**Product: a small indoor robot that rolls about and drops dry treats for a pet**

**Who and why**
- For people who leave a cat or small dog alone at home. The pet is bored, eats and does not move.
- The robot should make it chase, and reward it.

**What it does**
- Rolls by itself or is driven from a phone over Bluetooth 4.2.
- Turns away from furniture ahead, and has lit signs that catch the pet's eye.
- Carries 30 g of dry treats, 8 to 12 mm across.
- Drops one to five treats on command, and frees itself from a jam.

**Targets**
- 20,000 a year.
- At most 185 mm wide, 145 mm long and 120 mm high, to pass under furniture.
- At most 650 g, ready to play.
- At least 0.6 m/s, on hard floor and short carpet.
- 4 hours of play from one 3.7 V lithium cell.
- Charges at 5 V from a micro-USB B cable.

**Rough use**
- A paw presses with 30 N anywhere on the body.
- It falls from a sofa, 0.45 m.
- It is knocked over, and must carry on however it lands.
- Hair, crumbs and saliva are everywhere.
- The owner can replace the bitten outside of the body without tools.

**Owner**
- Fills, charges and switches it without tools. The pet cannot get at the treats.
- What holds the treats comes out for washing and suits food.

**Maker**
- We assemble and test in house. Our suppliers cover plastics, rubber, castings, machining, sheet metal, springs, textiles, electronics and packaging.

The designer's answer:

## What the floor and the pet ask

I plan for 520 g of robot, about 60 g of removable guard and 30 g of treats: 0.61 kg × 9.81 = 6.0 N.

- **Carpet:** I take 8% rolling resistance, or 0.48 N.
- **Paw:** 30 N at one end of the body puts about 27 N on the nearer wheel. With its share of the weight, that makes 30 N.
- **Fall:** at an assumed 50 g, the treat box and treats (58 g) hit their cover with 28 N, about half of it at the lock.
- **Treats:** 30 g at 0.55 g/ml is 55 ml. A box filled to 60% needs about 90 ml.

## Layout and treat release

| Choice | Options | Decision |
|---|---|---|
| Running gear | Four wheels; two large coaxial wheels and a tail | Two. In 145 mm of length, four wheels are at most 72 mm across. A taller body then lies helpless on its back |
| Treat release | Screw under a hopper; turning box with a hole | Box. Hopper and screw would be stacked in a barrel about 80 mm across inside, which also holds motors and cell |
| Wheel drive | Motor on the axle line; motor below, with gears | Below. On the axle line, the motor's own 3 mm shaft would carry the wheel's 30 N; with gears, a separate axle does, and the motors' weight lies low |
| Bite protection | One thick shell; shell and loose guard | Guard. A bitten thick shell means dismantling the robot |

The tyres are 103 mm across as moulded. Stretched 1 mm on the radius over their seats, they become 104.8 mm. The guard's ends have a 49.3 mm radius, so they clear the floor by 3.1 mm.

## Keeping the body from turning over

In forward drive the tail takes the motors' reaction. In reverse only the body's weight does. Three 2.5 mm steel plates sit low in the hollow of each wheel, about 15 g each. They bring the centre of mass of the 434 g body to an estimated 7.9 mm under the axle, which gives 0.434 × 9.81 × 7.9 = 34 mN m. Without these 90 g, centred 32 mm down, it would be about 5 mN m.

Treats high in the box take off up to 2.5 mN m. The controller therefore holds reversing and braking to 15 mN m a wheel, 30 in all. That is only about 1 mN m under what is left, which is an estimate and is reached only with the body swung to 90°. The limit must be worked out again with the swing of a sudden start, against the 12.5 mN m a wheel that carpet asks. To right a body that lies tail forward, it uses the full limit.

On its side, the robot stands on a wheel dome, with its centre of mass half its width, 91 mm, above the floor. A dome only 18 mm deep, with the same edge, would be curved to 116 mm at its crown and could hold the robot there. The domes are therefore 26.5 mm deep and rounded to 68 mm, without a flat. The centre of mass then lies 23 mm above the sphere's centre, so the robot topples onto its tyres.

## Three equal gearmotors

All three are N20 units: 300 rpm, 10 mN m working, 32 mN m stalled at 0.67 A. The drivers limit each to 0.5 A. Mesh efficiency is taken as 0.9.

| Axis | Gears | Needs | Working | At the limit |
|---|---|---|---|---|
| Each wheel | 30:66 | 12.5 mN m (0.48 N × 52 mm / 2) | 20 mN m | 47 mN m |
| Treat box | 30:102 | 4.4 mN m (30 g at 15 mm) plus friction | 31 mN m | 73 mN m |

Wheel speed is 300 × 30/66 = 136 rpm, or 0.73 m/s on the moulded diameter.

Each wheel turns on a 4 mm stainless stub axle in two bronze bushes, one on each side of the gear. The tyre's middle lies between the bushes, so the outer one carries about 18 N of the 30 N. At the axle's tapped end, 30 N × 9 mm on a 4.7 mm³ section gives at most 60 MPa.

## One scoop of treats

The box is 50 mm across and 68 mm long. It turns 230° until its hole is at the bottom, rocks back 25° and returns. A silicone collar lines the hole and leaves 22 by 20 mm clear, so no hard edge of the box closes on a treat. A scoop behind it lifts one dose into the chute on the way back. The chute is at least 14.7 mm high, for 12 mm treats.

A hollow-shaft sensor reads the angle. If the motor's current shows a jam, the controller backs the box away. A keyed peg at one end and a round one at the other let the box in one way only, hole toward the cover.

## Shutting the pet out

The guard's two upper catches have buttons; the lower two let go when pulled. Under the guard, a soft hatch covers switch, charging socket and lock. A rib of the hatch fits only beside a locked slider, so the hatch cannot close over an open lock. Five ribs of the cover also keep the box in its sockets.

The eye window stands 0.9 mm into the line of the guard's wall. A hole there would leave it to the teeth, so the clear guard bulges over it, with 0.8 mm of gap.

Against hair, each wheel rim overlaps the body's collar by 3 mm with 1 mm of gap, and a felt washer covers the outer bush.

## Pieces and processes

At 20,000 a year, moulds pay for every plastic piece but the flat sensor window. They ask for draft, even walls and few side cores.

| Pieces | Material | Process |
|---|---|---|
| Shells, cover, tail, hubs, domes, guard, eye window, diffuser | PC, for falls and bites | Injection moulded |
| Sensor window | PC sheet | Die-cut |
| Cradle, gear covers, eye mask, switch cap | ABS | Injection moulded |
| End plates | PC-ABS | Injection moulded, straight pull |
| Box halves | PP, for food and snap ribs | Injection moulded |
| Sockets, lock slider, wheel and box gears | Acetal, for sliding | Injection moulded |
| Pinions | PA6 | Injection moulded |
| Hatch | TPU | Injection moulded |
| Tyres, box collar | Silicone | Compression moulded |
| Stub axles | Stainless 303 | Turned, one flat milled |
| Ballast | DC01, zinc plated | Stamped |
| Felt and foam pieces | Felt, foam | Die-cut |
| Four boards | FR4 | Etched and reflowed |

Bought: gearmotors, bushes, angle sensor, switch, cell, board stacker, hinge pin, O-ring, washers and screws.

## Cell and leads

The protected 800 mAh cell gives 4 h only if play takes no more than the estimated 0.2 A; carpet takes more, and needs the larger cell. It lies low, on foam. Seven leads run to the main board on the left end plate: three motors, angle sensor, cell, face and service. Forks under the trough hold the motor leads that cross the body. No lead crosses a turning joint.

## Assembly and service

1. Fit sockets, angle sensor, box motor and gear to the cradle.
2. Fit each end plate with motor, gears, axle and cover. Screw the right plate to the cradle. Plug the motors and the angle sensor into the main board on the left plate, then screw that on too.
3. Screw on the front shell with its face, and pin the treat cover to it.
4. Screw on the rear shell with tail, lock, service board and cell. Its sides keep the hinge pin in.
5. Fit ballast, hubs, tyres and domes.
6. Lay in the box, lock the cover, and close hatch and guard.

The shell screws lie behind the wheels, out of the pet's reach. The price is that a new cell means taking the wheels off.

## Check against the brief

| Target | Verdict |
|---|---|
| 185 × 145 × 120 mm | Met: 182 × 128 × 105 mm, tyres stretched |
| 650 g | Not shown: about 610 g with guard and treats is an estimate, without the larger cell; to be added up with that cell, then weighed |
| 0.6 m/s | 0.73 m/s at rated motor speed; to be tested on carpet and a low cell |
| 4 h | Missed on carpet: at 6.3 mN m each, the wheel motors take 2 × 0.67 A × 6.3/32 = 0.26 A, and controller and lamps 0.03 A each. At 0.32 A, 800 mAh last 2.5 h at most. Elsewhere to be tested; 800 mAh / 0.2 A leaves no margin. The cell must hold well over 4 h × 0.32 A = 1280 mAh, and needs more room |
| 30 g of treats | Met, at 0.55 g/ml: 55 ml in a box of about 90 ml inside |
| One to five treats | Missed at times: an estimated one to four as a rule, up to seven from a full box, and about one turn in twelve empty. A light barrier in the chute must make the box repeat an empty turn, and the scoop must shrink, by trial, until a full box gives five at most |
| Frees a jam | To be tested |
| Phone control, lit signs, 5 V charging | Lit signs and charging provided; the controller's radio is still to be chosen and tested |
| Turns away from furniture | To be tested; one sensor looks only ahead |
| 30 N paw | Axle met for a press from above, at 60 MPa against the 190 MPa yield of annealed 303; side loads and plastic pieces to be tested |
| 0.45 m fall | Missed by the axles at the assumed 50 g: body and treats put 0.464 × 9.81 × 50 / 2 = 114 N on each, so 114 × 9 / 4.7 = 218 MPa, and more on one wheel. They need a thicker end or harder bar; the rest is to be tested |
| Carries on however it lands | To be tested. From a wheel dome it should topple, as 68 mm of radius is well under the 91 mm of half the width; soft carpet may still hold it there |
| Hair, crumbs, saliva | To be tested |
| Replaceable outside | Met for the barrel and the eyes; wheels and tail stay exposed. Missed for the tail, which is screwed on from inside: a clip has to be worked out that goes on from outside, where the closed guard keeps the pet from pulling the tail off. Changing tyres and domes by hand is to be tried |
| No tools, pet shut out | No tools needed; the catches are to be tested with animals |
| Washable, food-safe | The box lifts out; grades of box, collar and chute to be tested |

Known trade-offs: refilling means taking off guard and hatch first. Reversing is gentle. There are no wheel encoders, so only the gyro keeps the heading. 
Not settled: carpet pile over 3 mm will brush the guard's ends, a drag that the 8% leaves out. The ends must be drawn in or the tyres enlarged, unless the buyer names a shorter pile.

Open points, not yet in the model that follows; all five hold up its release:
- larger cell
- light barrier and smaller scoop
- clip-on tail
- stronger axles
- room under the guard's ends

design.py (build123d, millimetres) builds the pieces and their assembly, and ends with product, the parts list, where each made piece names the folder of its shop programs. Its other words: bodies: what moves as one, the first standing still; joins: how the copies of a body hold; joints: a tree, each at 0 in the pose drawn; stops: copies that meet at the end of a range; couples: gears, screws, belts and cables; rolls: how it runs on the floor; cables: drawn only; order: each copy with the way it comes from, and how far; show: about six seconds of the product at work; along: threaded on before the wire is fixed; limbs: a latch, tab or flap that bends as part of its piece; yearly: how many are made in a year; spec: the ratings, loads, sizes and flows of such a product; drives: what moves each axis; tools: tool points with their payload. Part 1 of 2:

FILE: design.py
"""Two-wheeled pet fitness robot with a turning treat box, in its clear guard case.

Body pieces are built about the middle of the axle: x along it, the face toward -y.
Wheel and drive pieces are built along their own z, which points outward along the axle.
"""
import math
from functools import cache

from build123d import *


WIDTH, LENGTH, WHEEL_D = 182, 127, 103
AXLE_Z = WHEEL_D / 2

# Barrel and guard case: (x, radius, height of the centre above the axle), mirrored about x = 0
LIFT, WALL = 3, 2.2
BARREL = [(0, 42, LIFT), (5, 41.9, LIFT), (10, 41.5, LIFT), (15, 40.9, LIFT), (20, 40.1, LIFT), (25, 39.1, LIFT),
          (30, 38.1, LIFT), (35, 37.5, LIFT), (40, 38.7, 2.6), (45, 42.6, 1.4), (50, 47.7, 0)]
GUARD = [(0, 45, LIFT), (10, 45, LIFT), (20, 45.1, 2.8), (30, 45.7, 2.2), (40, 47, 1.2), (49.6, 49.3, 0)]
GUARD_WALL, BULGE_R = 1.6, 46.7  # the guard bulges over the eye window
RIM_R, RIM_X = 48.5, 53
COLLAR_R, COLLAR_BORE, COLLAR_X, FLANGE_R, FLANGE_CONE = 44, 42, 57, 36, 0.8  # the labyrinth inside the wheel
LIP, LIP_X = 1.5, 47
SHELL_SCREW_R, SHELL_SCREW_ANGLES = 38.8, (40, -30)

# Face
EYE_Z, EYE_W, EYE_H, EYE_END = 25.2, 62, 17.4, 10.5
BROW_R, LEDGE_R, WINDOW_R = 43.7, 42.45, 44.3
EYE_TAB_W, EYE_TAB_H, EYE_TABS = 5, 1.2, [(0, 1), (-15, -1), (15, -1)]  # x, up or down
PUPIL_X, PUPIL_Z, PUPIL_W, PUPIL_H = 17, 24.5, 3.8, 7.4
SENSOR_Z, SENSOR_W, SENSOR_H = 7.4, 8, 4.6
SENSOR_Y, SENSOR_SEAT_Y = -40.7, -39.7
PANE_W, PANE_H, PANE_T, SENSOR_GAP, SENSOR_CHIP_T = 11, 7, 0.8, 0.4, 1  # VL53L0X: air gap 0.5 at most, gap and pane 2 at most
SENSOR_BOARD_Y = SENSOR_SEAT_Y + PANE_T + SENSOR_GAP + SENSOR_CHIP_T
STACKER_Z, STACKER_PINS, STACKER_PITCH = 11.2, 4, 2
OUTLET_Z, OUTLET_W, OUTLET_H = -14.8, 26, 15.5
FACE_BOARD_Y, MASK_Y, BOARD = -28, -32.5, 1.2
FACE_SCREWS = [(-16, 11), (16, 11)]

# Treat box and cradle
BOX_Y, BOX_Z, BOX_TILT = 5, 8.5, 40  # the cradle opens upward and to the rear
BOX_R, BOX_END_R, BOX_HALF = 25, 18.5, 34
PEG, PEG_L, KEY_W, KEY_R, ROUND_PEG, SPIGOT = 7, 4, 9, 7.4, 9, 4  # a keyed peg and a round one: the box goes in one way only
MOUTH_L, MOUTH_W, MOUTH_R, FLAP_T = 22, 20, 3, 1.5  # the clear way through the flap, along and across the box
HOLE_HALF, HOLE_W = MOUTH_L / 2 + FLAP_T, MOUTH_W + 2 * FLAP_T
FLAP_RIM, FLAP_RIM_T, FLAP_FLANGE, FLAP_FLANGE_T, FLAP_GROOVE = 2, 0.7, 3, 1.1, 2.3  # the rim lies outside the box's wall, the flange inside
SCOOP_OUT, SCOOP_HOOD = 6.7, 6  # the scoop's back stands so far from the box's axis, and reaches so far across the mouth
POUR, ROCK = 230, 25  # the box turns until its hole is at the bottom, rocks, and lifts a scoopful into the chute on its way home
SOCKET_R, GUIDE_R, GUIDE_X = 7.5, 7.7, 35.6  # the guide round the drive socket shuts the key in while the box turns
RIB_PITCH, RIB_ACROSS, RIB_FOOT = 4.2, 25, 12.2  # the cover's ribs
TROUGH_GAP, CRADLE_WALL, DECK = 1, 1.6, 13
EAR_X, CRADLE_X, JOURNAL_D = 41, 43, 6
CRADLE_POSTS = [(-29, -10), (30.5, 2)]  # across and out of the cradle's opening
POT_PEGS, POT_FORK = [(-9, 0), (9, 0)], [(13.6, -4.5), (12.4, -7.8)]
FORK_X, FORK_ACROSS, FORK_OUT = 24, 12.5, -28  # where the motors' leads are held under the trough

# Cover, lock and service pocket
COVER_X, COVER_ANGLES, SEAM = 39, (-2, 80), 0.25
HINGE_Y, HINGE_Z, HINGE_D, HINGE_BORE, HINGE_L, KNUCKLE_R, TONGUE_X = 2.6, 42.3, 2, 2.2, 20, 2.4, 6.5
LUG_X, LUG_BORE, NOTCH_Y, COVER_SWING = 10.4, 2.1, -2.7, 135  # open, the cover leans past its balance
POCKET_W, POCKET_TOP, POCKET_BOTTOM, POCKET_Y, POCKET_WALL, HATCH_GRIP = 36, -4.5, -20.5, 31, 1.5, 0.25
RAMP = BOX_R + TROUGH_GAP + CRADLE_WALL + POCKET_WALL + 0.3
HOOK_X, LOCK_X, LOCK_Z, LOCK_TRAVEL, STEM_D, RING_GAP, DETENT_H = 2.5, 8, -12, 4, 4.5, 0.8, 0.25
USB_X, USB_Z, SWITCH_X, SWITCH_Z, SWITCH_TRAVEL, CAP_H = -10, -16.3, 12.5, -17.7, 2, 6
SERVICE_Y, SERVICE_PLUG, SERVICE_SCREWS = 24.5, (15.5, -17.35), [(-21.5, -17), (21.5, -17)]
USB_SCREW = (-2, -17.8)  # it takes the push of the charging plug; its pilot runs through the pocket's floor

# Tail: (y, width, top, underside)
TAIL_Y, TAIL_TIP, STICKER_T = 32.5, LENGTH - AXLE_Z, 1
TAIL = [(TAIL_Y, 24, -24, -35), (40, 23, -26, -37), (48, 21.5, -30.5, -41), (56, 20, -36.5, -46),
        (63, 18.5, -42.8, -50.5), (69, 16.5, -46.4, -50.5), (TAIL_TIP, 8, -48.7, -50.5)]
STICKER_Y = 68.5
TAIL_SCREWS, TAIL_PEG_Z, TAIL_PILOT_L = [(-3.5, -30.1), (3.5, -30.1)], -27.3, 8.2

# Cell: a 703040 pack with its protection board
CELL_W, CELL_L, CELL_T, RAIL_Z, PAD_X, PAD_T = 43, 30.5, 7.3, -29.5, 17, 1

# Drives
MODULE, BACKLASH, PINION_TEETH, WHEEL_TEETH, BOX_TEETH = 0.5, 0.16, 30, 66, 102
WHEEL_CENTRES = MODULE * (PINION_TEETH + WHEEL_TEETH) / 2
BOX_CENTRES = MODULE * (PINION_TEETH + BOX_TEETH) / 2
MOTOR_W, MOTOR_H, MOTOR_L, MOTOR_HOLES, MOTOR_BOSS = 12, 10, 24, 9, 4  # N20 gearmotor
MOTOR_SHAFT_D, MOTOR_SHAFT_L, MOTOR_FLAT = 3, 10, 1
MOTOR_THREAD, MOTOR_SEAT_D, MOTOR_SEAT_DEPTH = 2.1, 3.6, 0.5  # the depth of its M1.6 holes, and the sunk seats of its screws
MOTOR_RPM, MOTOR_RATED, MOTOR_STALL, MESH_EFFICIENCY = 300, 0.010, 0.032, 0.9
STALL_AMPS, SENSE_OHMS = 0.67, 0.3
LIMIT_AMPS = 0.15 / SENSE_OHMS  # a DRV8847 chops at 0.15 V
PLATE_X, PLATE_T, PLATE_R, PLATE_FLAT = RIM_X, 2, 41.7, 41.2  # the flat keeps the gate's stub clear of the shells
GEARBOX_H, GEARBOX_WALL, LID_T = 10.3, 1.6, 1.8
LID_SCREW_R, LID_SCREW_ANGLES = 21, (90, 210, 330)
BUSH_D, BUSH_L, BUSH_FLANGE_D, BUSH_FLANGE_T, BUSH_BOSS = 7, 4, 9, 0.8, 0.85
AXLE_X, AXLE_D, AXLE_PLAY, SEAT_D, HUB_FLAT = 52, 4, 0.04, 5, 1.5
AXLE_SEAT, AXLE_JOURNAL, AXLE_HUB, AXLE_L = 5, 10, 16, 22.5  # where each step begins
AXLE_THREAD, SEAT_CHAMFER, AXLE_FLOAT = 5, 0.2, 0.25
PINION_START, PINION_W, PINION_FLOAT, GEAR_W, GEAR_WEB = 3.8, 4.4, 0.4, 3.5, 1.7
POT_T, BOX_GEAR_X, SLEEVE_D, SLEEVE_BORE, SLEEVE_L = 2.4, 45.7, 9.7, 7.3, 2.5  # the box gear's sleeve runs in the right end plate
BALLAST_X, BALLAST_T, BALLAST_PLATES, BALLAST_R = COLLAR_X + 0.1, 2.5, 3, 43  # a stack low in the hollow of each wheel
BALLAST_TOP, BALLAST_SCREWS = -23.5, [(-15.8, -28), (15.8, -28)]
MAIN_STANDOFF, MAIN_SCREWS = 2, [(-27, 15.5), (27, 15.5)]
SOUND_D, SOUND_R, SOUND_ANGLES = 5, 31.5, (66, 78, 90)
SCREW_PILOT, SCREW_CLEAR, BOSS_D = 1.7, 2.5, 5  # for 2.2 thread-forming screws
BIG_PILOT, BIG_CLEAR, BIG_BOSS_D = 2.25, 3.2, 6  # for 2.9

# Wheels
HUB_X, TYRE_X, TYRE_W, TYRE_SEAT_R, HUB_LIP_R, HUB_BORE_R = 54, 56.5, 8, 47.5, 49.7, 45
RIBS, RIB_DEPTH, DOME_R = 60, 1.2, 49.5
DOME_WALL, DOME_EDGE_Z, DOME_EDGE = 2, 2.2, (7.3, 5)  # the rounding of the dome's edge, outside and inside
DOME_X = TYRE_X + TYRE_W
WEB_X, DOME_BORE_R, TYRE_STRETCH, BEAD = 67.9, 47.2, 1, 1  # the tyre's beads lie under the lips of hub and dome
SPOKES, SPOKE_W, SPOKE_R = 6, 7, (15, 40)
LOOPS, LOOP_R, LOOP_W, LOOP_L, LOOP_CATCH, LOOP_WINDOW, SNAP = 4, 45.8, 9, 7.6, 6, (5, 2.6), 0.5  # the dome's catches

# Guard case
GUARD_RIB_X, GUARD_STRAP_X, GUARD_BAND_X, GUARD_PLAY = 40, 14, 10, 0.25
CATCH_W, CATCH_BARB, CATCH_L, CATCH_SUNK = 8, 7, 10, 0.9
CATCH_ROOT, CATCH_SWING = {1: -12, -1: -9}, {1: 4.5, -1: 5.3}  # of the upper tongues, and of the stiffer lower ones
BUTTON_Y, BUTTON_RISE, CATCH_RAMP = (-5.2, -0.6), 1.25, 0.7  # the upper catches have buttons; the lower have ramps, and let go when pulled
CATCHES = [(x, 1, 46.3) for x in (-31, 31)] + [(x, -1, 41.1) for x in (-26, 26)]  # x, up or down, inside of the wall

FAR, DRAFT = 200, 0.012
COS, SIN = math.cos(math.radians(BOX_TILT)), math.sin(math.radians(BOX_TILT))
IN_CRADLE = Location((0, BOX_Y, BOX_Z), (BOX_TILT - 90, 0, 0))  # its z points out of the trough, at the cover


def polar(r, angle):
    return r * math.cos(math.radians(angle)), r * math.sin(math.radians(angle))


def from_cradle(across_it, out):
    """(y, z) of a place that is given across and out of the cradle's opening."""
    return BOX_Y + across_it * SIN + out * COS, BOX_Z - across_it * COS + out * SIN


def at_y(y):
    """The sketch plane (x, z) at y; it looks toward the face."""
    return Plane.XZ.offset(-y)


def at_x(x):
    return Plane.YZ.offset(x)


def at_z(z):
    return Plane.XY.offset(z)


def slab(x=(-FAR, FAR), y=(-FAR, FAR), z=(-FAR, FAR)):
    (x0, x1), (y0, y1), (z0, z1) = sorted(x), sorted(y), sorted(z)
    return Solid.make_box(x1 - x0, y1 - y0, z1 - z0, Plane((x0, y0, z0)))


def turned(profile, axis=Axis.Z):
    """A solid of revolution from (radius, height) corners."""
    with BuildPart() as part:
        with BuildSketch(Plane.XZ if axis == Axis.Z else Plane.XY):
            with BuildLine():
                Polyline(*(p if axis == Axis.Z else p[::-1] for p in profile), close=True)
            make_face()
        revolve(axis=axis)
    return part.part


def side_profile(corners, x0, x1):
    """A prism along x from (y, z) corners."""
    with BuildPart() as part:
        with BuildSketch(at_x(x0)):
            with BuildLine():
                Polyline(*corners, close=True)
            make_face()
        extrude(amount=x1 - x0, dir=(1, 0, 0))
    return part.part


def pad(x, z, w, h, r, y0, y1, draft=1.0):
    """A rounded rectangle about (x, z) that runs from y0 to y1 and narrows on the way."""
    with BuildPart() as part:
        for y, less in ((y0, 0), (y1, abs(y1 - y0) * math.tan(math.radians(draft)))):
            with BuildSketch(at_y(y)):
                with Locations((x, z)):
                    if r:
                        RectangleRounded(w - 2 * less, h - 2 * less, r - less)
                    else:
                        Rectangle(w - 2 * less, h - 2 * less)
        loft(ruled=True)
    return part.part


def pin(x, z, d, y0, y1, draft=0.0):
    """A round post or hole about (x, z), d across at y0."""
    base = Plane((x, y0, z), z_dir=(0, y1 - y0, 0))
    if draft:
        return Solid.make_cone(d / 2, d / 2 - abs(y1 - y0) * math.tan(math.radians(draft)), abs(y1 - y0), base)
    return Solid.make_cylinder(d / 2, abs(y1 - y0), base)


def wedge(half, at):
    """A slab across x that is twice half thick at the height at, and thicker upward by the draft."""
    with BuildPart() as part:
        for z in (at - 45, at + 45):
            with BuildSketch(at_z(z)):
                Rectangle(2 * (half + DRAFT * (z - at)), FAR)
        loft(ruled=True)
    return part.part


def rod(y, z, d, x0, x1):
    return Solid.make_cylinder(d / 2, abs(x1 - x0), Plane((min(x0, x1), y, z), z_dir=(1, 0, 0)))


def pilot(x, y, d, mouth, end):
    """A drafted hole along z for a thread-forming screw."""
    return Solid.make_cone(d / 2 + 0.02, d / 2 + 0.02 - 0.01 * abs(end - mouth), abs(end - mouth), Plane((x, y, mouth), z_dir=(0, 0, end - mouth)))


def d_shape(d, flat):
    """A round section with a flat toward +y."""
    with BuildSketch() as section:
        Circle(d / 2)
        with Locations((0, flat)):
            Rectangle(d, d, align=(Align.CENTER, Align.MIN), mode=Mode.SUBTRACT)
    return section.sketch


# ---------------------------------------------------------------- the skin

def lofted(rows, inset, side, past=0.0):
    """Circles through the rows for the front (-1) or rear (1) half, inset square to the surface; past draws the ends further out."""
    rows = [(-x, r, z) for x, r, z in rows[:0:-1]] + rows
    with BuildPart() as part:
        for k, (x, r, z) in enumerate(rows):
            a, b = rows[max(k - 1, 0)], rows[min(k + 1, len(rows) - 1)]
            slope = (b[1] - a[1]) / (b[0] - a[0])
            more = math.copysign(past, x) if k in (0, len(rows) - 1) else 0
            with BuildSketch(Plane((x + more, 0, z), x_dir=(0, -side, 0), z_dir=(1, 0, 0))):
                Circle(r + more * slope - inset * math.hypot(1, slope))
        loft()
    return part.part


@cache
def skin(inset=0.0, side=1):
    return lofted(BARREL, inset, side)


@cache
def guard_skin(inset, side):
    return lofted(GUARD, inset, side, 0.2 if inset else 0)


def both_ends(profile):
    return [turned([(r, s * x) for r, x in profile], Axis.X) for s in (1, -1)]


def rims():
    end = BARREL[-1][0]
    return both_ends([(0, end), (RIM_R - 0.3, end), (RIM_R, end + 0.6), (RIM_R, RIM_X - 0.5), (RIM_R - 0.5, RIM_X),
                      (COLLAR_R + 0.1, RIM_X), (COLLAR_R, COLLAR_X), (0, COLLAR_X)])


def rim_bores():
    end, seat = BARREL[-1][0], PLATE_X + PLATE_T
    return both_ends([(0, end - 0.3), (43, end - 0.3), (44.8, end), (44.8, end + 0.8), (COLLAR_BORE, end + 1.1),
                      (COLLAR_BORE, seat - FLANGE_CONE), (FLANGE_R, seat), (FLANGE_R, COLLAR_X + 1), (0, COLLAR_X + 1)])


def shell_screws(side):
    """(y, z) of the screws that hold the front (-1) or rear (1) shell to an end plate."""
    return [(side * y, z) for y, z in (polar(SHELL_SCREW_R, a) for a in SHELL_SCREW_ANGLES)]


def shell_screw_holes(side):
    return [rod(y, z, SCREW_CLEAR, s * (PLATE_X + 1), s * (COLLAR_X + 1)) for y, z in shell_screws(side) for s in (1, -1)]


def lip_zones(reach, more=0.0):
    """Where the front shell's lip runs: all along the bottom, and on both sides of the hinge."""
    y = (-0.5, reach)
    return [slab((-LIP_X - more, LIP_X + more), y, (-FAR, 0)), *(slab((s * (14 - more), s * (LIP_X + more)), y, (0, FAR)) for s in (1, -1))]


def eye_outline(grow):
    with BuildSketch() as outline:
        straight, r = EYE_W / 2 - EYE_END, EYE_H / 2 + grow
        with BuildLine():
            for s in (1, -1):
                Line((s * straight, EYE_Z + s * r), (-s * straight, EYE_Z + s * r))
                EllipticalCenterArc((s * straight, EYE_Z), EYE_END + grow, r, start_angle=-90 * s, arc_size=180)
        make_face()
    return outline.sketch


def eye_prism(grow0, y0, grow1, y1):
    with BuildPart() as part:
        for grow, y in ((grow0, y0), (grow1, y1)):
            with BuildSketch(at_y(y)):
                add(eye_outline(grow))
        loft(ruled=True)
    return part.part


def eye_tabs(play=0.0):
    """The eye window's three tabs, or with play their notches in the brow."""
    return [slab((x - EYE_TAB_W / 2 - play, x + EYE_TAB_W / 2 + play), (-45, -15),
                 (EYE_Z + s * (EYE_H / 2 - 1), EYE_Z + s * (EYE_H / 2 + EYE_TAB_H + 8 * play))) for x, s in EYE_TABS]


def drum(r):
    """A cylinder about the barrel's centre line: the brow and the eye window are curved to it."""
    return rod(0, LIFT, 2 * r, -40, 40)


def eye_opening():
    return eye_prism(-1.3, -15, -1.6, -45)


def sensor_recess():
    return pad(0, SENSOR_Z, 15, 10.4, 4, SENSOR_Y - 2, SENSOR_Y, 20)


def outlet():
    return pad(0, OUTLET_Z, OUTLET_W + 1.6, OUTLET_H + 2.6, 7.5, -45, -28, 6)


def hinge_gap():
    return pad(0, HINGE_Z + 6, 2 * (TONGUE_X + SEAM) + 0.15, 22, 0, 8, -19, 0.6)


def hinge_notch():
    """The room for the cover's tongue; its edge stops the open cover."""
    return hinge_gap() & slab(y=(NOTCH_Y, FAR))


def hinge_lugs():
    """Two eyes that reach over the parting and carry the cover's pin."""
    with BuildPart() as lugs:
        add(pad(0, HINGE_Z + 6, 2 * LUG_X + 0.4, 2 * KNUCKLE_R + 12.4, 0, -18, HINGE_Y + KNUCKLE_R, 0.6))
        add(hinge_gap(), mode=Mode.SUBTRACT)
        add(IN_CRADLE * slab(y=(-BOX_R, FAR)), mode=Mode.SUBTRACT)  # the box is lifted out past them
    return lugs.part


def make_front_shell():
    sensor_seat = pad(0, SENSOR_Z, 16, 11, 3, SENSOR_SEAT_Y - 2.2, SENSOR_SEAT_Y + PANE_T, 10)
    pane_pocket = pad(0, SENSOR_Z, PANE_W + 0.2, PANE_H + 0.2, 2.1, SENSOR_SEAT_Y, SENSOR_SEAT_Y + 2, 0)
    board_bosses = [pin(x, z, BOSS_D, -41, FACE_BOARD_Y - 1.2, 1) for x, z in FACE_SCREWS]
    lugs = hinge_lugs()
    cell_stops = [pad(s * 9, -33, 1.8, 18, 0, -30, -CELL_L / 2 - 0.5, 0.7) for s in (1, -1)]
    sensor_hole = pad(0, SENSOR_Z, SENSOR_W + 0.1, SENSOR_H + 0.1, 1.85, -45, -35, 0)
    pilots = [pin(x, z, SCREW_PILOT, -25, FACE_BOARD_Y - 8.8) for x, z in FACE_SCREWS]
    with BuildPart() as room:
        add([skin(WALL, -1), *rim_bores()])
        add([sensor_seat, *board_bosses, lugs, *cell_stops], mode=Mode.SUBTRACT)
    with BuildPart() as brow:
        add(eye_prism(1.7, -15, 1.3, -45))
        add(drum(BROW_R), mode=Mode.INTERSECT)
    with BuildPart() as rebate:
        add([eye_prism(0.1, -15, 0.1, -45), *eye_tabs(0.1)])
        add(drum(LEDGE_R), mode=Mode.SUBTRACT)
    with BuildPart() as lip:
        add(lip_zones(LIP))
        add(skin(WALL / 2 + 0.05, -1), mode=Mode.INTERSECT)
    with BuildPart() as shell:
        add([skin(0, -1), *rims(), brow.part])
        add(slab(y=(0, FAR)) - lugs, mode=Mode.SUBTRACT)
        add(lip.part)
        add(room.part, mode=Mode.SUBTRACT)
        add([eye_opening(), rebate.part, sensor_recess(), outlet(), hinge_notch(), rod(HINGE_Y, HINGE_Z, LUG_BORE, -HINGE_L, HINGE_L)], mode=Mode.SUBTRACT)
        add([sensor_hole, pane_pocket, *pilots, *shell_screw_holes(-1)], mode=Mode.SUBTRACT)
    return shell.part


def cover_wedge(less=0.0):
    """The cover's share of the barrel, between two radial planes."""
    low, high = COVER_ANGLES[0], COVER_ANGLES[1] - (1 if less else 0)  # the seam is wider at the hinge
    apex = polar(less / math.sin(math.radians(high - low) / 2), (low + high) / 2)
    corners = [(0, 0), polar(60, low), polar(75, (low + high) / 2), polar(60, high)]
    return side_profile([(apex[0] + y, LIFT + apex[1] + z) for y, z in corners], -FAR, FAR) & (Rot(-90, 0, 0) * wedge(COVER_X - less, 35))


def below_ramp(more=0.0):
    """All that lies lower than the pocket's ramp, which follows the cradle's wall."""
    return side_profile([from_cradle(a, b) for a, b in ((RAMP - more, -30), (RAMP - more, 50), (70, 50), (70, -30))], -30, 30)


def pocket_prism(more=0.0):
    height, grow = POCKET_TOP - POCKET_BOTTOM, 2 * (more + 0.25)
    return pad(0, POCKET_BOTTOM + height / 2, POCKET_W + grow, height + grow, 4 + grow / 2, POCKET_Y + 14, POCKET_Y - more)


def pocket():
    with BuildPart() as part:
        add(pocket_prism())
        add(below_ramp(), mode=Mode.INTERSECT)
    return part.part


def on_ramp(clear, y):
    """(y, z) on a plane that stands clear of the ramp."""
    return y, BOX_Z - (RAMP + clear - (y - BOX_Y) * SIN) / COS


def hook_slot():
    corners = [on_ramp(0, POCKET_Y + 1), on_ramp(0, 40.1), (40.1, 3), (46, 3), (46, POCKET_TOP - 3), (POCKET_Y + 1, POCKET_TOP - 3)]
    return side_profile(corners, -HOOK_X - 0.3, HOOK_X + 0.3)


def arch(width, top, under):
    """The tail's section: an ellipse whose widest line lies below the underside, for draft."""
    with BuildSketch() as section:
        with Locations((0, under - 1.5)):
            Ellipse(width / 2, top - under + 1.5)
    return section.sketch


def plinth(inset=0.0):
    """The root of the tail on the rear shell."""
    _, width, top, under = TAIL[0]
    with BuildPart() as part:
        for y, more in ((8, 0.45 - inset), (TAIL_Y - inset, -inset)):
            with BuildSketch(at_y(y)):
                add(arch(width + 2 * more, top + more, under))
                with Locations((0, under - more)):
                    Rectangle(40, 40, align=(Align.CENTER, Align.MAX), mode=Mode.SUBTRACT)
        loft(ruled=True)
    return part.part


def cell_rails():
    with BuildPart() as rails:
        front, side = -CELL_L / 2, CELL_W / 2 + 0.5
        for s in (1, -1):
            add(pad(s * (PAD_X + 1), RAIL_Z - 0.85, 10.2, 2.1, 0, 30, front, 0.55))
            add(pad(s * (side + 0.8), RAIL_Z + 2.1, 2, 8, 0, 30, front, 0.55))
            add(pad(s * (PAD_X - 1.5), RAIL_Z + 2.5, 1.5, 6, 0, 32, CELL_L / 2 + 0.5, 0.6))
        add(skin(WALL - 0.7), mode=Mode.INTERSECT)
    return rails.part


def make_rear_shell():
    floor = POCKET_Y - POCKET_WALL
    lock_slot = pad(LOCK_X + LOCK_TRAVEL / 2, LOCK_Z, 7 + LOCK_TRAVEL, STEM_D + 0.3, STEM_D / 2, POCKET_Y + 1, floor - 1, 0)
    switch_slot = pad(SWITCH_X, SWITCH_Z, 4.6 + SWITCH_TRAVEL, 4, 0.5, POCKET_Y + 1, floor - 1, 0)
    usb_slot = pad(USB_X, USB_Z, 8.6, 3.6, 0.4, POCKET_Y + 1, floor - 1, 0)  # micro-USB B
    lug_notch = slab((-LUG_X - SEAM, LUG_X + SEAM), (-1, 8), (36, 50))  # its sides keep the hinge pin in
    pilots = [pin(x, z, SCREW_PILOT, SERVICE_Y - 1, SERVICE_Y + 6) for x, z in SERVICE_SCREWS] + [pin(*USB_SCREW, SCREW_PILOT, SERVICE_Y - 1, POCKET_Y + 1)]
    detents = [pin(LOCK_X + LOCK_TRAVEL / 2, LOCK_Z + s * (STEM_D / 2 + 0.75), 1.1, floor, floor - DETENT_H, 40) for s in (1, -1)]  # the slider's ring snaps over them
    tail_holes = [pin(x, z, d, TAIL_Y - 3, TAIL_Y + 1) for x, z, d in [(*p, BIG_CLEAR) for p in TAIL_SCREWS] + [(0, TAIL_PEG_Z, 2.1)]]
    with BuildPart() as pocket_walls:
        add(pad(0, (POCKET_TOP + POCKET_BOTTOM) / 2 + 2, POCKET_W + 3.7, POCKET_TOP - POCKET_BOTTOM + 7.7, 5.8, POCKET_Y + 14, floor))
        add(below_ramp(POCKET_WALL), mode=Mode.INTERSECT)
    with BuildPart() as room:
        add([skin(WALL), *rim_bores(), plinth(2)])
        add(pocket_walls.part, mode=Mode.SUBTRACT)
        add([pin(x, z, BOSS_D, 38, SERVICE_Y, 1) for x, z in SERVICE_SCREWS], mode=Mode.SUBTRACT)
        add([pin(*USB_SCREW, BOSS_D - 0.4, POCKET_Y, SERVICE_Y, 1), *detents], mode=Mode.SUBTRACT)
    with BuildPart() as groove:
        add(lip_zones(LIP + 0.2, 0.3))
        add(skin(WALL / 2 - 0.05), mode=Mode.INTERSECT)
    with BuildPart() as shell:
        add([skin(), *rims(), plinth()])
        add(slab(y=(-FAR, 0)), mode=Mode.SUBTRACT)
        add(groove.part, mode=Mode.SUBTRACT)
        add(room.part, mode=Mode.SUBTRACT)
        add(cell_rails())
        add([cover_wedge(), lug_notch, pocket(), hook_slot()], mode=Mode.SUBTRACT)
        add([lock_slot, switch_slot, usb_slot, *pilots, *tail_holes, *shell_screw_holes(1)], mode=Mode.SUBTRACT)
    return shell.part


def hook_corners():
    """The cover's hook from the side: a leg down the ramp, and a foot on the pocket's floor."""
    inner, outer, lean, toe = 0.25, 2.4, 0.2, LOCK_Z - 2
    return [on_ramp(inner + lean, POCKET_Y), on_ramp(inner, 40.4), (40.4, 3), (45, 3), on_ramp(outer, 45), on_ramp(outer + lean, POCKET_Y + 2),
            (POCKET_Y + 2, toe), (POCKET_Y, toe)]


def cover_width(half):
    """The drafted flanks of the cover's hook and tongue."""
    return IN_CRADLE * wedge(half, 24)


def make_treat_cover():  # built with the cradle's axes, so that z is the mould's pull
    r = KNUCKLE_R - 0.05
    heel, crest = ((HINGE_Y + s * (r - 0.05) * SIN, HINGE_Z - s * (r - 0.05) * COS) for s in (1, -1))
    hook = side_profile(hook_corners(), -10, 10) & cover_width(HOOK_X)
    tongue, neck, knuckle = (shape & cover_width(TONGUE_X) for shape in (
        slab(y=(1, 9), z=(36, 50)), side_profile([crest, heel, (heel[0] + 8 * COS, heel[1] + 6.4 * SIN), (crest[0], 48)], -10, 10),
        rod(HINGE_Y, HINGE_Z, 2 * r, -10, 10)))
    bevel = side_profile([(crest[0], 40), crest, (crest[0] + 8 * COS, crest[1] + 7.6 * SIN), (-3, 52), (-3, 40)], -10, 10)
    with BuildPart() as room:
        add(skin(WALL))
        add([hook, neck], mode=Mode.SUBTRACT)
    lead_in = side_profile([from_cradle(*p) for p in ((19, 18.5), (RIB_ACROSS - 0.7, RIB_FOOT), (RIB_ACROSS - 0.7, 0), (-40, 0), (-40, 18.5))], -20, 20)
    with BuildPart() as ribs:  # they bar the hole from the trough's rear wall to the hinge, and keep the box in its sockets
        for k in range(-2, 3):
            for out, more, t in ((RIB_FOOT, 0, 1.02), (36, 0.25, 1.5)):
                with BuildSketch(Plane(IN_CRADLE).offset(out)):
                    with Locations((k * RIB_PITCH, -1)):
                        Rectangle(t, 2 * (RIB_ACROSS + 1 + more))
            loft(ruled=True)
        add([lead_in, *(slab((s * TONGUE_X, s * FAR), (-FAR, 9.5)) for s in (1, -1))], mode=Mode.SUBTRACT)  # the outer two end before the lugs
        add(rod(BOX_Y, BOX_Z, 2 * (BOX_R + TROUGH_GAP + 0.6), -20, 20), mode=Mode.SUBTRACT)
        add(skin(WALL - 0.7), mode=Mode.INTERSECT)
    with BuildPart() as cover:
        add([cover_wedge(SEAM), hook, tongue])
        add(skin(), mode=Mode.INTERSECT)
        add(room.part, mode=Mode.SUBTRACT)
        add(bevel, mode=Mode.SUBTRACT)
        add([ribs.part, knuckle])
        add(rod(HINGE_Y, HINGE_Z, HINGE_BORE, -HINGE_L, HINGE_L), mode=Mode.SUBTRACT)
    with BuildPart() as laid:
        add(cover.part.moved(IN_CRADLE.inverse()))
    return laid.part


def make_hatch():
    with BuildPart() as room:
        add(skin(1.5))
        for s in (1, -1):  # the legs grip the pocket's sides and stand on its floor
            add(pad(s * (POCKET_W / 2 - 0.4), -13, 2.4, 7, 0, POCKET_Y + 9, POCKET_Y), mode=Mode.SUBTRACT)
        add(pad(LOCK_X + 6, LOCK_Z, 1.6, 4, 0, POCKET_Y + 9, POCKET_Y + 1), mode=Mode.SUBTRACT)  # fits only beside a locked slider
    with BuildPart() as hatch:
        add(pocket_prism(HATCH_GRIP))
        add(skin(), mode=Mode.INTERSECT)
        add(room.part, mode=Mode.SUBTRACT)
        add(slab((-3, 3), z=(-FAR, POCKET_BOTTOM + 1.2)), mode=Mode.SUBTRACT)  # for a fingernail
    return hatch.part


def make_lock_slider():  # z points out of the pocket's floor
    with BuildPart() as slider:
        with BuildSketch():
            Rectangle(10, 6.2)
        extrude(amount=2.2)
        with BuildSketch(at_z(2.2)):  # the nose reaches over the cover's hook
            with Locations((-5, 0)):
                Rectangle(8, 4.2)
        extrude(amount=2)
        with BuildSketch(at_z(4.2)):  # the finger rib stands on the nose, away from the switch
            with Locations((-6, 0)):
                Rectangle(1.6, 4.2)
        extrude(amount=0.9)
        with BuildSketch():  # the key runs in the slot
            RectangleRounded(7, STEM_D + 0.1, STEM_D / 2)
        extrude(amount=-1.2)
        with BuildSketch():
            Circle(STEM_D / 2)
        extrude(amount=-POCKET_WALL - RING_GAP)
        with BuildSketch():
            Circle(SCREW_PILOT / 2)
        extrude(amount=3, both=True, mode=Mode.SUBTRACT)
        chamfer(slider.edges().filter_by(Axis.Y).group_by(Axis.X)[0].sort_by(Axis.Z)[0], 0.5)
    return slider.part


def make_switch_cap():  # its flange is captive between the switch and the pocket's floor
    with BuildPart() as cap:
        with BuildSketch():
            RectangleRounded(9, 4.4, 0.6)
        extrude(amount=1)
        for z, less in ((1, 0), (CAP_H, 0.12)):
            with BuildSketch(at_z(z)):
                RectangleRounded(3.6 - less, 3.4 - less, 0.5)
        loft(ruled=True)
        add(side_profile([(-2, CAP_H - 2.1), (2.5, CAP_H + 1), (-2, CAP_H + 1)], -3, 3), mode=Mode.SUBTRACT)  # its top follows the hatch
        with BuildSketch():
            Rectangle(1.6, 1.6)
        extrude(amount=2, mode=Mode.SUBTRACT)
    return cap.part


def tail_loft(inset=0.0):
    with BuildPart() as part:
        for y, width, top, under in TAIL:
            with BuildSketch(at_y(y)):
                with Locations((0, under - 1.5)):
                    add(Face(Wire([Edge.make_ellipse(width / 2 - inset, top - under + 1.5 - 1.15 * inset, start_angle=0, end_angle=180),
                                   Edge.make_line((inset - width / 2, 0), (width / 2 - inset, 0))])))
        loft()
        if inset:  # the hollow stops short of the root and of the sticker's pad
            add(side_profile([(TAIL_Y + inset - 0.2, -60), (STICKER_Y - inset, -60), (STICKER_Y - inset - 0.6, -20), (TAIL_Y + inset + 0.3, -20)], -20, 20),
                mode=Mode.INTERSECT)
    return part.part


def under_tail(more=0.0):
    """All that lies below the tail's rim."""
    foot = STICKER_T - AXLE_Z + more
    with BuildPart() as part:
        with BuildSketch(Plane.YZ):
            with BuildLine():
                Spline(*((y, under + more) for y, _, _, under in TAIL[:5]), tangents=((1, -0.2), (1, -0.6)))
                Polyline((TAIL[4][0], foot), (FAR, foot), (FAR, -FAR), (0, -FAR), (0, TAIL[0][3] + more), (TAIL_Y, TAIL[0][3] + more))
            make_face()
        extrude(amount=FAR, both=True)
    return part.part


def make_tail():
    with BuildPart() as room:
        add(tail_loft(1.8))
        for x, z in TAIL_SCREWS:
            with BuildSketch(at_y(TAIL_Y)):
                with Locations((x, z)):
                    Circle(2.75)
                    Polygon((-2.75, 0), (2.75, 0), (2.9, 8), (-2.9, 8), align=None)
            extrude(amount=-TAIL_PILOT_L - 1.3, mode=Mode.SUBTRACT)
    with BuildPart() as tail:
        add(tail_loft())
        add(room.part, mode=Mode.SUBTRACT)
        add(under_tail(), mode=Mode.SUBTRACT)
        add(pin(0, TAIL_PEG_Z, 2, TAIL_Y, TAIL_Y - 1.5))
        add([pin(x, z, BIG_PILOT, TAIL_Y, TAIL_Y + TAIL_PILOT_L) for x, z in TAIL_SCREWS], mode=Mode.SUBTRACT)
    return tail.part


def make_tail_sticker():
    with BuildPart() as sticker:
        with BuildSketch():
            RectangleRounded(12, 9, 4)
        extrude(amount=STICKER_T)
    return sticker.part


# ---------------------------------------------------------------- the face

def pupils(more=0.0):
    with BuildSketch() as outline:
        with Locations((-PUPIL_X, PUPIL_Z), (PUPIL_X, PUPIL_Z)):
            Ellipse(PUPIL_W / 2 + more, PUPIL_H / 2 + more)
    return outline.sketch


def make_eye_window():
    with BuildPart() as window:
        with BuildSketch(at_y(-15)):
            add(eye_outline(0))
            add(pupils(0.15), mode=Mode.SUBTRACT)  # the lit eyes come through the window
        extrude(amount=30)
        add(eye_tabs())
        add(drum(WINDOW_R), mode=Mode.INTERSECT)
        add(drum(LEDGE_R + 0.03), mode=Mode.SUBTRACT)
    return window.part


def make_sensor_window():
    with BuildPart() as window:
        with BuildSketch():
            RectangleRounded(PANE_W, PANE_H, 2)
        extrude(amount=PANE_T)
    return window.part


def make_eye_diffuser():
    bar = MASK_Y + 1.2
    with BuildPart() as diffuser:
        for x in (-PUPIL_X, PUPIL_X):
            for y, more in ((bar, 0.1), (-42, -0.05)):
                with BuildSketch(at_y(y)):
                    with Locations((x, PUPIL_Z)):
                        Ellipse(PUPIL_W / 2 + more, PUPIL_H / 2 + more)
            loft(ruled=True)
        add(drum(WINDOW_R), mode=Mode.INTERSECT)
        add(pad(0, PUPIL_Z - 0.5, 2 * PUPIL_X + 6, 8.8, 1.5, bar, bar + 1.3, 0))
        for x in (-9, 9):  # the face board bears on these feet
            add(pin(x, PUPIL_Z - 1, 2, bar + 1.3, FACE_BOARD_Y))
    return diffuser.part


def make_eye_mask():
    ears = FACE_BOARD_Y - 1.2
    with BuildPart() as mask:
        with BuildSketch(at_y(MASK_Y)):
            with Locations((0, 23.2)):
                RectangleRounded(2 * PUPIL_X + 9, 12.4, 2)
            add(pupils(0.2), mode=Mode.SUBTRACT)
        extrude(amount=-1.2)
        add(pad(0, 17.7, 2 * PUPIL_X + 5, 1.4, 0, MASK_Y + 1.2, FACE_BOARD_Y, 0.6))  # this wall carries the ears
        with BuildSketch(at_y(ears)):  # the ears lie under the face board's screws
            for x, z in FACE_SCREWS:
                with Locations((x, (z + 17.7) / 2 - 1.5)):
                    RectangleRounded(6.4, 17.7 - z + 3, 0.6)
                with Locations((x, z)):
                    Circle(SCREW_CLEAR / 2, mode=Mode.SUBTRACT)
        extrude(amount=-1.2)
    return mask.part


# ---------------------------------------------------------------- cradle and treat box

def box_radius(x):
    return BOX_R - (BOX_R - BOX_END_R) * (x / BOX_HALF) ** 2


def trough(wall, end):
    """A U about the box, open along z."""
    with BuildPart() as part:
        for k in range(-4, 5):
            x = end * k / 4
            r = box_radius(x) + TROUGH_GAP + wall
            (y, z), top = polar(r, -1), 40
            with BuildSketch(at_x(x)):
                with BuildLine():
                    ThreePointArc((-y, z), (0, -r), (y, z))
                    Polyline((y, z), (y + 0.7, top), (-y - 0.7, top), (-y, z))
                make_face()
        loft()
    return part.part


def chute(wall=0.0):
    with BuildPart() as part:
        for z, roof, floor, w in ((-14, -15.6, 9.2, 23.6), (-52, -15.1, -0.4, 22.3)):
            with BuildSketch(at_z(z + (1 if not wall else 0))):
                with Locations((0, (roof + floor) / 2)):
                    RectangleRounded(w + 2 * wall, floor - roof + 2 * wall, 4.5 + wall)
        loft(ruled=True)
    return part.part


def between_end_walls():
    return wedge(EAR_X - 0.5, 0)


def between_ears():
    return Rot(180, 0, 0) * wedge(EAR_X, BOX_CENTRES - 2.5)


def guide_pocket():
    """The hollow outside the end wall, under the drive socket's guide."""
    inner, outer, start = GUIDE_R + CRADLE_WALL, box_radius(CRADLE_X) + TROUGH_GAP, GUIDE_X + CRADLE_WALL
    with BuildPart() as part:
        for x, half in ((start, GUIDE_R - 0.3), (CRADLE_X + 1, GUIDE_R - 0.2)):
            with BuildSketch(at_x(x)):
                Rectangle(2 * half, outer + 1, align=(Align.CENTER, Align.MAX))
        loft(ruled=True)
        add(turned([(inner + 0.1, start), (outer - 0.1, start), (outer, CRADLE_X + 1), (inner, CRADLE_X + 1)], Axis.X), mode=Mode.INTERSECT)
    return part.part


def journal_seat(side):
    """Round for the drive socket (1); with a flat for the idle socket (-1), which stands still."""
    seat = rod(0, 0, JOURNAL_D + 0.2, side * (EAR_X - 2), side * CRADLE_X)
    return seat if side > 0 else seat & slab(z=(-FAR, SOCKET_FLAT + 0.05))


def make_cradle():
    side, wide, under_deck = BOX_R + TROUGH_GAP + CRADLE_WALL + 0.3, 45, DECK - CRADLE_WALL
    with BuildPart() as guide:  # a U that is open toward the cover
        for z, more in ((2, 0), (-22, 0.4)):
            with BuildSketch(at_z(z)):
                with Locations((CRADLE_X, 0)):
                    Rectangle(CRADLE_X - GUIDE_X + more, 2 * (GUIDE_R + CRADLE_WALL + more), align=(Align.MAX, Align.CENTER))
        loft(ruled=True)
        add([rod(0, 0, 2 * GUIDE_R, 0, CRADLE_X), slab(y=(-GUIDE_R, GUIDE_R), z=(0, FAR))], mode=Mode.SUBTRACT)
    with BuildPart() as deck:  # it closes on the shells, round the service pocket and the hinge's lugs, and keeps crumbs from the boards
        add(slab((-CRADLE_X, CRADLE_X), (-wide, wide), (under_deck, DECK)))
        add(slab((-POCKET_W / 2 - 2.1, POCKET_W / 2 + 2.1), (side, FAR)), mode=Mode.SUBTRACT)
        add([slab((s * (TONGUE_X - 0.1), s * (LUG_X + 0.6)), z=(HINGE_Z - KNUCKLE_R - 0.5, FAR)).moved(IN_CRADLE.inverse()) for s in (1, -1)], mode=Mode.SUBTRACT)
    with BuildPart() as room:
        add(trough(0, EAR_X + 1))
        add(between_end_walls(), mode=Mode.INTERSECT)
        add(guide.part, mode=Mode.SUBTRACT)
    with BuildPart() as end_walls:  # they rise to the shell
        add(slab((-CRADLE_X, CRADLE_X), (-wide, wide), (DECK, DECK + 20)))
        add(between_end_walls(), mode=Mode.SUBTRACT)
    with BuildPart() as ears:  # for the end plates' posts and for the box motor
        for s in (1, -1):
            with BuildSketch(at_x(s * CRADLE_X)):
                for y, z in CRADLE_POSTS:
                    SlotCenterPoint((0.75 * y, 0.75 * z), (y, z), 7)
            extrude(amount=-3 * s)
        with BuildSketch(at_x(CRADLE_X)):
            with Locations((0, -BOX_CENTRES + 7.5)):
                RectangleRounded(MOTOR_W + 3, 23, 2)
            with Locations((0, -BOX_CENTRES - 4)):
                SlotCenterToCenter(8, MOTOR_BOSS + 0.05, rotation=90, mode=Mode.SUBTRACT)
            with Locations((-MOTOR_HOLES / 2, -BOX_CENTRES), (MOTOR_HOLES / 2, -BOX_CENTRES)):
                Circle(0.9, mode=Mode.SUBTRACT)
        extrude(amount=-3)
        add([rod(s * MOTOR_HOLES / 2, -BOX_CENTRES, MOTOR_SEAT_D, CRADLE_X - MOTOR_SEAT_DEPTH, CRADLE_X) for s in (1, -1)], mode=Mode.SUBTRACT)
        add(between_ears(), mode=Mode.SUBTRACT)
    with BuildPart() as forks:
        with BuildSketch(at_z(-14)):
            with Locations(*((s * FORK_X, FORK_ACROSS + k * 1.8) for s in (1, -1) for k in (1, -1))):
                Rectangle(3, 1.6)
        extrude(amount=FORK_OUT - 2.5 + 14, taper=0.55)
    with BuildPart() as cradle:
        add(trough(CRADLE_WALL, CRADLE_X))
        add(slab(z=(DECK, FAR)), mode=Mode.SUBTRACT)
        add([deck.part, end_walls.part])
        add(chute(CRADLE_WALL))
        add(skin(WALL + 0.4).moved(IN_CRADLE.inverse()), mode=Mode.INTERSECT)
        add([ears.part, forks.part])
        for s in (1, -1):
            with BuildSketch(at_x(s * CRADLE_X)):
                with Locations(*CRADLE_POSTS):
                    Circle(BOSS_D / 2 + 0.15)
            extrude(amount=s * (PLATE_X - CRADLE_X), taper=1)
        add([rod(y, z, 1.9, CRADLE_X, CRADLE_X + POT_T) for y, z in POT_PEGS + POT_FORK])
        add([room.part, chute()], mode=Mode.SUBTRACT)
        add([journal_seat(1), journal_seat(-1), guide_pocket()], mode=Mode.SUBTRACT)
        add([Location((0, y, z), (0, s * 90, 0)) * pilot(0, 0, SCREW_PILOT, PLATE_X, PLATE_X - 8.5) for y, z in CRADLE_POSTS for s in (1, -1)], mode=Mode.SUBTRACT)
    return cradle.part


def box_hole():
    """One half of the box's hole."""
    with BuildPart() as hole:
        with BuildSketch(at_y(12)) as outline:
            edge = HOLE_W / 2 - 0.05
            Polygon((-edge - 0.2, -SPIGOT - 1), (edge + 0.2, -SPIGOT - 1), (edge, HOLE_HALF - 0.1), (-edge, HOLE_HALF - 0.1), align=None)
            fillet(outline.vertices().group_by(Axis.Y)[-1], MOUTH_R + FLAP_T)
        extrude(amount=40, dir=(0, 1, 0))
    return hole.part


def key_peg(less=0.0):
    """A square with a flared head toward the hole; the head's arc runs in the cradle's guide."""
    half, head = PEG / 2 + 0.03 - less, KEY_W / 2 - less
    top = math.sqrt((KEY_R - less) ** 2 - head ** 2)
    with BuildSketch() as outline:
        with BuildLine():
            Polyline((-head, top), (-half, half), (-half, -half), (half, -half), (half, half), (head, top))
            ThreePointArc((head, top), (0, KEY_R - less), (-head, top))
        make_face()
        fillet(outline.vertices().group_by(Axis.Y)[0], 1)
    return outline.sketch


def round_peg(less=0.0):
    with BuildSketch() as outline:
        Circle(ROUND_PEG / 2 - less)
    return outline.sketch


def peg(section, less, start, end):
    with BuildPart() as part:
        for z, draft in ((start, 0), (end, 0.05)):
            with BuildSketch(at_z(z)):
                add(section(less + draft))
        loft(ruled=True)
    return part.part


def box_half(mouth, peg_section):
    """A tapered cup with its hollow peg; mouth: the corners of its rim, from outside to inside."""
    end = BOX_HALF - 1.6
    with BuildPart() as cup:
        with BuildSketch(Plane.XZ):
            with BuildLine():
                ThreePointArc((BOX_R, 0), (box_radius(BOX_HALF / 2) - 0.05, BOX_HALF / 2), (BOX_END_R + 0.3, BOX_HALF - 1))
                Polyline((BOX_END_R + 0.3, BOX_HALF - 1), (BOX_END_R - 0.8, BOX_HALF), (0, BOX_HALF), (0, end), (BOX_END_R - 1.2, end))
                ThreePointArc((BOX_END_R - 1.2, end), (box_radius(20) - 1.8, 20), mouth[-1])
                Polyline((BOX_R, 0), *mouth)
            make_face()
        revolve(axis=Axis.Z)
        add(peg(peg_section, 0, BOX_HALF, BOX_HALF + PEG_L))
        add([peg(peg_section, 1.5, end, end + PEG_L), box_hole()], mode=Mode.SUBTRACT)
    return cup.part


def snap_ribs(r0, r1, z, half_height, angle):
    """Two short ribs on the stepped rim, a quarter turn from the hole."""
    with BuildPart() as ribs:
        for start in (-angle / 2, 180 - angle / 2):
            with BuildSketch(Plane.XZ.rotated((0, 0, start))):
                with BuildLine():
                    Polyline((r0, z - half_height), (r1, z - half_height + 0.7), (r1, z + half_height - 0.7), (r0, z + half_height), close=True)
                make_face()
            revolve(axis=Axis.Z, revolution_arc=angle)
    return ribs.part


def make_box_spigot_half():
    with BuildPart() as half:
        add(box_half([(23.75, 0), (23.7, 0.4 - SPIGOT), (23.45, 0.1 - SPIGOT), (22.7, 0.1 - SPIGOT), (22.6, 0), (22.5, SPIGOT)], key_peg))
        add(snap_ribs(23.6, 24.15, -SPIGOT / 2, 1, 20))
    return half.part


def make_box_socket_half():
    with BuildPart() as half:
        add(box_half([(24.05, 0), (23.85, 0.4), (23.8, SPIGOT), (22.6, SPIGOT)], round_peg))
        add(snap_ribs(23.7, 24.2, SPIGOT / 2, 1.1, 22), mode=Mode.SUBTRACT)
    return half.part

def box_wall(more):
    """The middle of the box about x, with its radius so much larger."""
    end = 20
    with BuildPart() as part:
        with BuildSketch():
            with BuildLine():
                arc = ThreePointArc(*((x, box_radius(x) + more) for x in (-end, 0, end)))
                Polyline(arc @ 1, (end, 0), (-end, 0), arc @ 0)
            make_face()
        revolve(axis=Axis.X)
    return part.part.rotate(Axis.X, -90)


def mouth(more, start):
    """The flap's clear way, so much larger all round, from start outward."""
    with BuildPart() as part:
        with BuildSketch(at_z(start)):
            RectangleRounded(MOUTH_L + 2 * more, MOUTH_W + 2 * more, MOUTH_R + more)
        extrude(amount=BOX_R + 5 - start)
    return part.part


def scoop_throat():
    """Where the treats come into the scoop, while it moves forward through them."""
    edge, hood = HOLE_W / 2 + 1, MOUTH_W / 2 - SCOOP_HOOD
    return side_profile([(-edge, BOX_R - 2), (hood, SCOOP_OUT + 0.5), (hood, 0), (-edge, 0)], -20, 20)


def make_flap():  # built with the cradle's axes
    """A soft collar that lines the hole, with the box's wall in its groove, and a scoop behind it that holds one dose."""
    with BuildPart() as scoop:
        add(mouth(FLAP_T, SCOOP_OUT - FLAP_T))
        add(scoop_throat(), mode=Mode.SUBTRACT)
    with BuildPart() as rim:
        add(mouth(FLAP_T + FLAP_RIM, 10))
        add(box_wall(0), mode=Mode.SUBTRACT)
    with BuildPart() as flange:
        add(mouth(FLAP_T + FLAP_FLANGE, 10))
        add(box_wall(-FLAP_GROOVE), mode=Mode.INTERSECT)
    with BuildPart() as flap:
        add([mouth(FLAP_T, 10), rim.part, flange.part])
        add(box_wall(-FLAP_GROOVE - FLAP_FLANGE_T), mode=Mode.SUBTRACT)
        add(scoop.part)
        add(box_wall(FLAP_RIM_T), mode=Mode.INTERSECT)
        add(mouth(0, SCOOP_OUT), mode=Mode.SUBTRACT)
    return flap.part


SOCKET_X, SOCKET_FLAT = BOX_HALF + PEG_L + 2.1, 2.2
DRIVE_END, IDLE_END = BOX_GEAR_X + GEAR_W, CRADLE_X + 0.1


def socket(jaws, round_length, length):
    """An open-sided socket for a peg of the box; z = 0 is the back of its flange, and its stem runs along z, first round, then with a flat."""
    with BuildPart() as part:
        with BuildSketch():
            Circle(SOCKET_R)
        extrude(amount=-1.8)
        with BuildSketch(at_z(-1.8)):
            add(jaws)
        extrude(amount=-3)
        with BuildSketch():
            Circle(JOURNAL_D / 2)
        extrude(amount=round_length, taper=0.3)
        with BuildSketch(at_z(round_length)):
            add(d_shape(JOURNAL_D - 0.06, SOCKET_FLAT))
        extrude(amount=length - round_length, taper=0.55)
        add(pilot(0, 0, SCREW_PILOT, length, -2), mode=Mode.SUBTRACT)
    return part.part


def make_drive_socket():
    half, tip = PEG / 2 + 0.15, 4.6
    right = [(half, -PEG / 2 - 0.05), (half, tip - 1.4), (half + 0.6, tip)]
    with BuildSketch() as jaws:
        with Locations((0, tip)):
            RectangleRounded(PEG + 3.6, tip + PEG / 2 + 1.8, 1, align=(Align.CENTER, Align.MAX))
        Polygon(*right, *((-x, y) for x, y in right[::-1]), align=None, mode=Mode.SUBTRACT)
    return socket(jaws.sketch, CRADLE_X - SOCKET_X + 0.2, DRIVE_END - SOCKET_X)


def make_idle_socket():  # it stands still, and the round peg turns in it
    r, tip = ROUND_PEG / 2 + 0.1, 3.4
    with BuildSketch() as jaws:
        with BuildLine():
            for s in (1, -1):
                Polyline((s * r, 0), (s * r, tip - 1.2), (s * (r + 0.7), tip), (s * (r + 1.7), tip), (s * (r + 1.7), 0))
            for radius in (r, r + 1.7):
                ThreePointArc((-radius, 0), (0, -radius), (radius, 0))
        make_face()
    return socket(jaws.sketch, 0.25, IDLE_END - SOCKET_X)


# ---------------------------------------------------------------- drives

def gear_outline(teeth, turn):
    """Involute teeth of 20 degrees; one tooth points at the angle turn."""
    pitch = MODULE * teeth / 2
    base, root, tip = pitch * math.cos(math.radians(20)), pitch - 1.25 * MODULE, pitch + MODULE
    involute = lambda r: math.tan(a := math.acos(min(base / r, 1))) - a
    half = lambda r: math.degrees((math.pi * MODULE - BACKLASH) / (4 * pitch) + involute(pitch) - involute(r))
    edges, step = [], 360 / teeth
    for k in range(teeth):
        a = turn + k * step
        rise, fall = ([polar(r, a + s * half(r)) for r in (root, pitch, tip)] for s in (-1, 1))
        edges += [Edge.make_three_point_arc(*rise), Edge.make_line(rise[2], fall[2]), Edge.make_three_point_arc(*fall[::-1]),
                  Edge.make_line(fall[0], polar(root, a + step - half(root)))]
    return Face(Wire(edges))


def gear(teeth, turn, width, hub_length, hub_d, bore, flat=None):
    """A moulded spur gear: rim, middle web and a hub with a round bore or a D-bore."""
    rim, recess = MODULE * teeth / 2 - 2.3, (width - GEAR_WEB) / 2
    with BuildPart() as part:
        extrude(gear_outline(teeth, turn), amount=width, dir=(0, 0, 1))
        for z, s in ((0, 1), (width, -1)):
            add(turned([(hub_d / 2, z), (hub_d / 2 + 0.1, z + s * recess), (rim - 0.1, z + s * recess), (rim, z)]), mode=Mode.SUBTRACT)
        if hub_length > width:
            Cylinder(hub_d / 2, hub_length, align=(Align.CENTER, Align.CENTER, Align.MIN))
        extrude(d_shape(bore, flat or bore), amount=hub_length, dir=(0, 0, 1), mode=Mode.SUBTRACT)
        for z, s in ((0, 1), (hub_length, -1)):
            add(turned([(0, z), (bore / 2 + 0.3, z), (bore / 2 - 0.1, z + s * 0.4), (0, z + s * 0.4)]), mode=Mode.SUBTRACT)
    return part.part


def make_pinion():
    return gear(PINION_TEETH, 90 + 180 / PINION_TEETH, PINION_W, PINION_W, 6.4, MOTOR_SHAFT_D - 0.06, MOTOR_FLAT - 0.02)


def make_wheel_gear():
    return gear(WHEEL_TEETH, -90, GEAR_W, AXLE_JOURNAL - AXLE_SEAT, 8.6, SEAT_D - 0.06)


def make_box_gear():
    r, bore, end = SLEEVE_D / 2, SLEEVE_BORE / 2, GEAR_W + SLEEVE_L
    with BuildPart() as part:
        add(gear(BOX_TEETH, -90, GEAR_W, GEAR_W, SLEEVE_D, JOURNAL_D - 0.05, SOCKET_FLAT + 0.01))
        add(turned([(bore, GEAR_W), (r, GEAR_W), (r, end - 0.3), (r - 0.2, end), (bore, end)]))
    return part.part


def make_stub_axle():
    """The gear's seat is the bar itself, knurled; its shoulders locate the axle between the bushes."""
    r, seat, thread = (AXLE_D - AXLE_PLAY) / 2, SEAT_D / 2, AXLE_L - AXLE_THREAD
    with BuildPart() as axle:
        add(turned([(0, 0), (r - 0.3, 0), (r, 0.3), (r, AXLE_SEAT), (seat, AXLE_SEAT), (seat, AXLE_JOURNAL - SEAT_CHAMFER), (seat - SEAT_CHAMFER, AXLE_JOURNAL),
                    (r, AXLE_JOURNAL), (r, AXLE_L - 0.3), (r - 0.3, AXLE_L), (0, AXLE_L)]))
        add(slab(y=(HUB_FLAT, 9), z=(AXLE_HUB, AXLE_L)), mode=Mode.SUBTRACT)
        add(turned([(0, AXLE_L), (1, AXLE_L), (1, thread), (0.8, thread), (0.8, thread - 1), (0, thread - 1.5)]), mode=Mode.SUBTRACT)  # M2
    return axle.part


def gearbox_outline(more):
    """The room round a wheel gear and its pinion."""
    big, small = MODULE * WHEEL_TEETH / 2 + 1.4 + more, MODULE * PINION_TEETH / 2 + 1.4 + more
    lean = math.degrees(math.asin((big - small) / WHEEL_CENTRES))
    (ax, ay), (bx, by) = polar(big, -lean), polar(small, -lean)
    with BuildSketch() as outline:
        with BuildLine():
            ThreePointArc((ax, ay), (0, big), (-ax, ay))
            Line((-ax, ay), (-bx, by - WHEEL_CENTRES))
            ThreePointArc((-bx, by - WHEEL_CENTRES), (0, -WHEEL_CENTRES - small), (bx, by - WHEEL_CENTRES))
            Line((bx, by - WHEEL_CENTRES), (ax, ay))
        make_face()
    return outline.sketch


LID_SCREWS = [polar(LID_SCREW_R, a) for a in LID_SCREW_ANGLES]


def post_places(side):
    return [(side * y, z) for y, z in (from_cradle(*p) for p in CRADLE_POSTS)]


def plate_pilots(side):
    """Those that open outward, and those that open inward."""
    return ([pilot(x, y, SCREW_PILOT, GEARBOX_H, 0) for x, y in LID_SCREWS] + [pilot(x, y, SCREW_PILOT, PLATE_T, -4) for x, y in shell_screws(1) + shell_screws(-1)]
            + [pilot(x, y, BIG_PILOT, BALLAST_X - PLATE_X, -5) for x, y in BALLAST_SCREWS],
            [pilot(x, y, SCREW_PILOT, -MAIN_STANDOFF, PLATE_T + 2.5) for x, y in MAIN_SCREWS if side < 0])
